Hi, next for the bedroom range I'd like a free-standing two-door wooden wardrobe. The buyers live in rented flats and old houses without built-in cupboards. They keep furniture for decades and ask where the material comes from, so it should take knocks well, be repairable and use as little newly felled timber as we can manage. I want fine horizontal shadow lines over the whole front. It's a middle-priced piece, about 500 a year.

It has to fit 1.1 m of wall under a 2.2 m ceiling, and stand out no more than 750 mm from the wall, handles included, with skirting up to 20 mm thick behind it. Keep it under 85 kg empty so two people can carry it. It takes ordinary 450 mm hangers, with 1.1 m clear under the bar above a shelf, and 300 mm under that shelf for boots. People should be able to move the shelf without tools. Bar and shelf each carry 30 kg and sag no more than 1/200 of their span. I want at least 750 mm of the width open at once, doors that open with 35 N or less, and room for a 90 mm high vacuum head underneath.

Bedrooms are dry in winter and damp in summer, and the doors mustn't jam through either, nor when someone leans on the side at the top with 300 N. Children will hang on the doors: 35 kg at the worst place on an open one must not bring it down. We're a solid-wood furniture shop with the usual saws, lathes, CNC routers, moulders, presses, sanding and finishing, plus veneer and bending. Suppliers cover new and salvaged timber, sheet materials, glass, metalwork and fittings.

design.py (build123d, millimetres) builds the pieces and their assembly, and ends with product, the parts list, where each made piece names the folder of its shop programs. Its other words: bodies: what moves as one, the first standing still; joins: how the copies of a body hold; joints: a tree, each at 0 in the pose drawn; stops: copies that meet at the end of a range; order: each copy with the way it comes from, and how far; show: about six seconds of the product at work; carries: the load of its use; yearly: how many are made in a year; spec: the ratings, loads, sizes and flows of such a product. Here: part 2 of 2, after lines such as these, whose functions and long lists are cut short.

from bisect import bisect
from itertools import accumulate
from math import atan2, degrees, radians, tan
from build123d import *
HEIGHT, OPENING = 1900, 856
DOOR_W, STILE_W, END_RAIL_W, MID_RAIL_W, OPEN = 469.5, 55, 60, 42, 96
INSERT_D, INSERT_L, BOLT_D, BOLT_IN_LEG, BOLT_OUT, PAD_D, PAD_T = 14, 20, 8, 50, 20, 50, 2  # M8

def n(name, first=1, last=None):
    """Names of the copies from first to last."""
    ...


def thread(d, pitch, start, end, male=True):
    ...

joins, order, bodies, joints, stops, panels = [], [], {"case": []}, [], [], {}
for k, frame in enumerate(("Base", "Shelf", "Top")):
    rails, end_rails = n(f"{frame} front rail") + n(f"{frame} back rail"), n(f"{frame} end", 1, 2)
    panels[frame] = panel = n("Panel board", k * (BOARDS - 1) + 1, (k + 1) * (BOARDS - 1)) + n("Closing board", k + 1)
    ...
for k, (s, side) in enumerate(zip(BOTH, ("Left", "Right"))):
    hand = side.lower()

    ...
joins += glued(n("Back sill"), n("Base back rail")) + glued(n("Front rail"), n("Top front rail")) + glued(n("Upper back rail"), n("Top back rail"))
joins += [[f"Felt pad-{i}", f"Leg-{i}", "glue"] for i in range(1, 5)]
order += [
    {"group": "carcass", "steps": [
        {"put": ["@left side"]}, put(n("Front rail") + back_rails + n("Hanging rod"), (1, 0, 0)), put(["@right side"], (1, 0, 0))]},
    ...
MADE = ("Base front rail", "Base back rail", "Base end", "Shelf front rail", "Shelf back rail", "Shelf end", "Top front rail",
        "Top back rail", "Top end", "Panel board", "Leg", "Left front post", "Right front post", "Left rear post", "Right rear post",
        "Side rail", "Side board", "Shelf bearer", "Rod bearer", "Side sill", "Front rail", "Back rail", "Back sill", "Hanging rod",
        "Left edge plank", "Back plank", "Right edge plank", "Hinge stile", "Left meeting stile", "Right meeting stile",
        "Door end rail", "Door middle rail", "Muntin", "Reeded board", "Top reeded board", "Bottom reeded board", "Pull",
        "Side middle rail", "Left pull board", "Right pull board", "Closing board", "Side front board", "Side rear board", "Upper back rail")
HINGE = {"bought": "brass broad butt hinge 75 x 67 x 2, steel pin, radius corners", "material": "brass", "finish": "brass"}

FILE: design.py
# It stands on its own legs; the wall brackets are for a child who climbs or hangs on a door.
product = {
    "name": "Two-door pine wardrobe",
    "yearly": 500,
    "pieces": {
        **{name: {"folder": name.lower().replace(" ", "_"), "material": "pine", "finish": "teak"} for name in MADE},
        "Hanging rod": {"folder": "hanging_rod", "material": "beech", "finish": "teak"},  # stiffer than pine
        "Hinge post leaf": HINGE,
        "Hinge door leaf": HINGE,
        "Magnetic catch": {"bought": "magnetic cabinet catch 52 x 20 x 13, brass case, 12 N", "material": "brass", "finish": "brass", "grams": 30},
        "Strike plate": {"bought": "strike plate 40 x 16 x 1.5 for magnetic catch", "material": "steel", "finish": "zinc steel"},
        "Hinge screw": {"bought": "WOOD 3.5x20", "finish": "brass"},  # brass-plated steel
        "Catch screw": {"bought": "round-head wood screw 3 x 16", "material": "brass", "finish": "brass", "threads": [thread(3, -1.35, 0, -16)]},
        "Strike screw": {"bought": "WOOD 3x16"},
        "Pull screw": {"bought": "WOOD 3x25"},
        "Case screw": {"bought": "WOOD 4x50"},
        "Plank screw": {"bought": "WOOD 3x30"},
        "Dowel": {"bought": "beech dowel 10 x 50", "material": "beech", "finish": "beech"},
        "Threaded insert": {"bought": "screw-in insert nut for wood M8 x 20", "material": "steel", "finish": "zinc steel",
                            "threads": [thread(INSERT_D, -3, 0, -INSERT_L), thread(BOLT_D, 1.25, 0, -INSERT_L, male=False)]},
        "Hanger bolt": {"bought": "hanger bolt M8 x 70", "material": "steel", "finish": "zinc steel",
                        "threads": [thread(BOLT_D, 1.25, 0, -BOLT_OUT), thread(BOLT_D, -3.6, -BOLT_OUT, -BOLT_OUT - BOLT_IN_LEG)]},
        "Felt pad": {"bought": "self-adhesive felt pad 50 x 2", "material": "felt", "finish": "brown felt"},
        "Wall bracket": {"bought": "anti-tip angle bracket 60 x 30 x 22 x 2, both legs slotted", "material": "steel", "finish": "zinc steel"},
        "Bracket washer": {"bought": "mudguard washer 4.3 x 20 x 1.25", "material": "steel", "finish": "zinc steel"},
        "Bracket screw": {"bought": "round-head wood screw 4 x 45", "material": "steel", "finish": "zinc steel", "threads": [thread(4, -1.8, 0, -45)]},
        "Wall screw": {"bought": "round-head wood screw 5 x 45", "material": "steel", "finish": "zinc steel", "threads": [thread(5, -2.2, 0, -45)]},
        "Wall plug": {"bought": "nylon wall plug 8 x 40", "material": "PA6", "finish": "grey plastic"},
    },
    "bodies": bodies, "joins": joins, "joints": joints, "stops": stops, "order": order,
    "carries": [{"on": on, "newtons": 300} for on in (n("Hanging rod"), panels["Shelf"], panels["Base"])],
    "show": [{"move": {"left door": -OPEN}, "seconds": 1.5}, {"move": {"right door": -OPEN}, "seconds": 1.5},
             {"move": {"right door": 0}, "seconds": 1.5}, {"move": {"left door": 0}, "seconds": 1.5}],
    "spec": {"size": [None, None, HEIGHT], "grams": 75000},
}
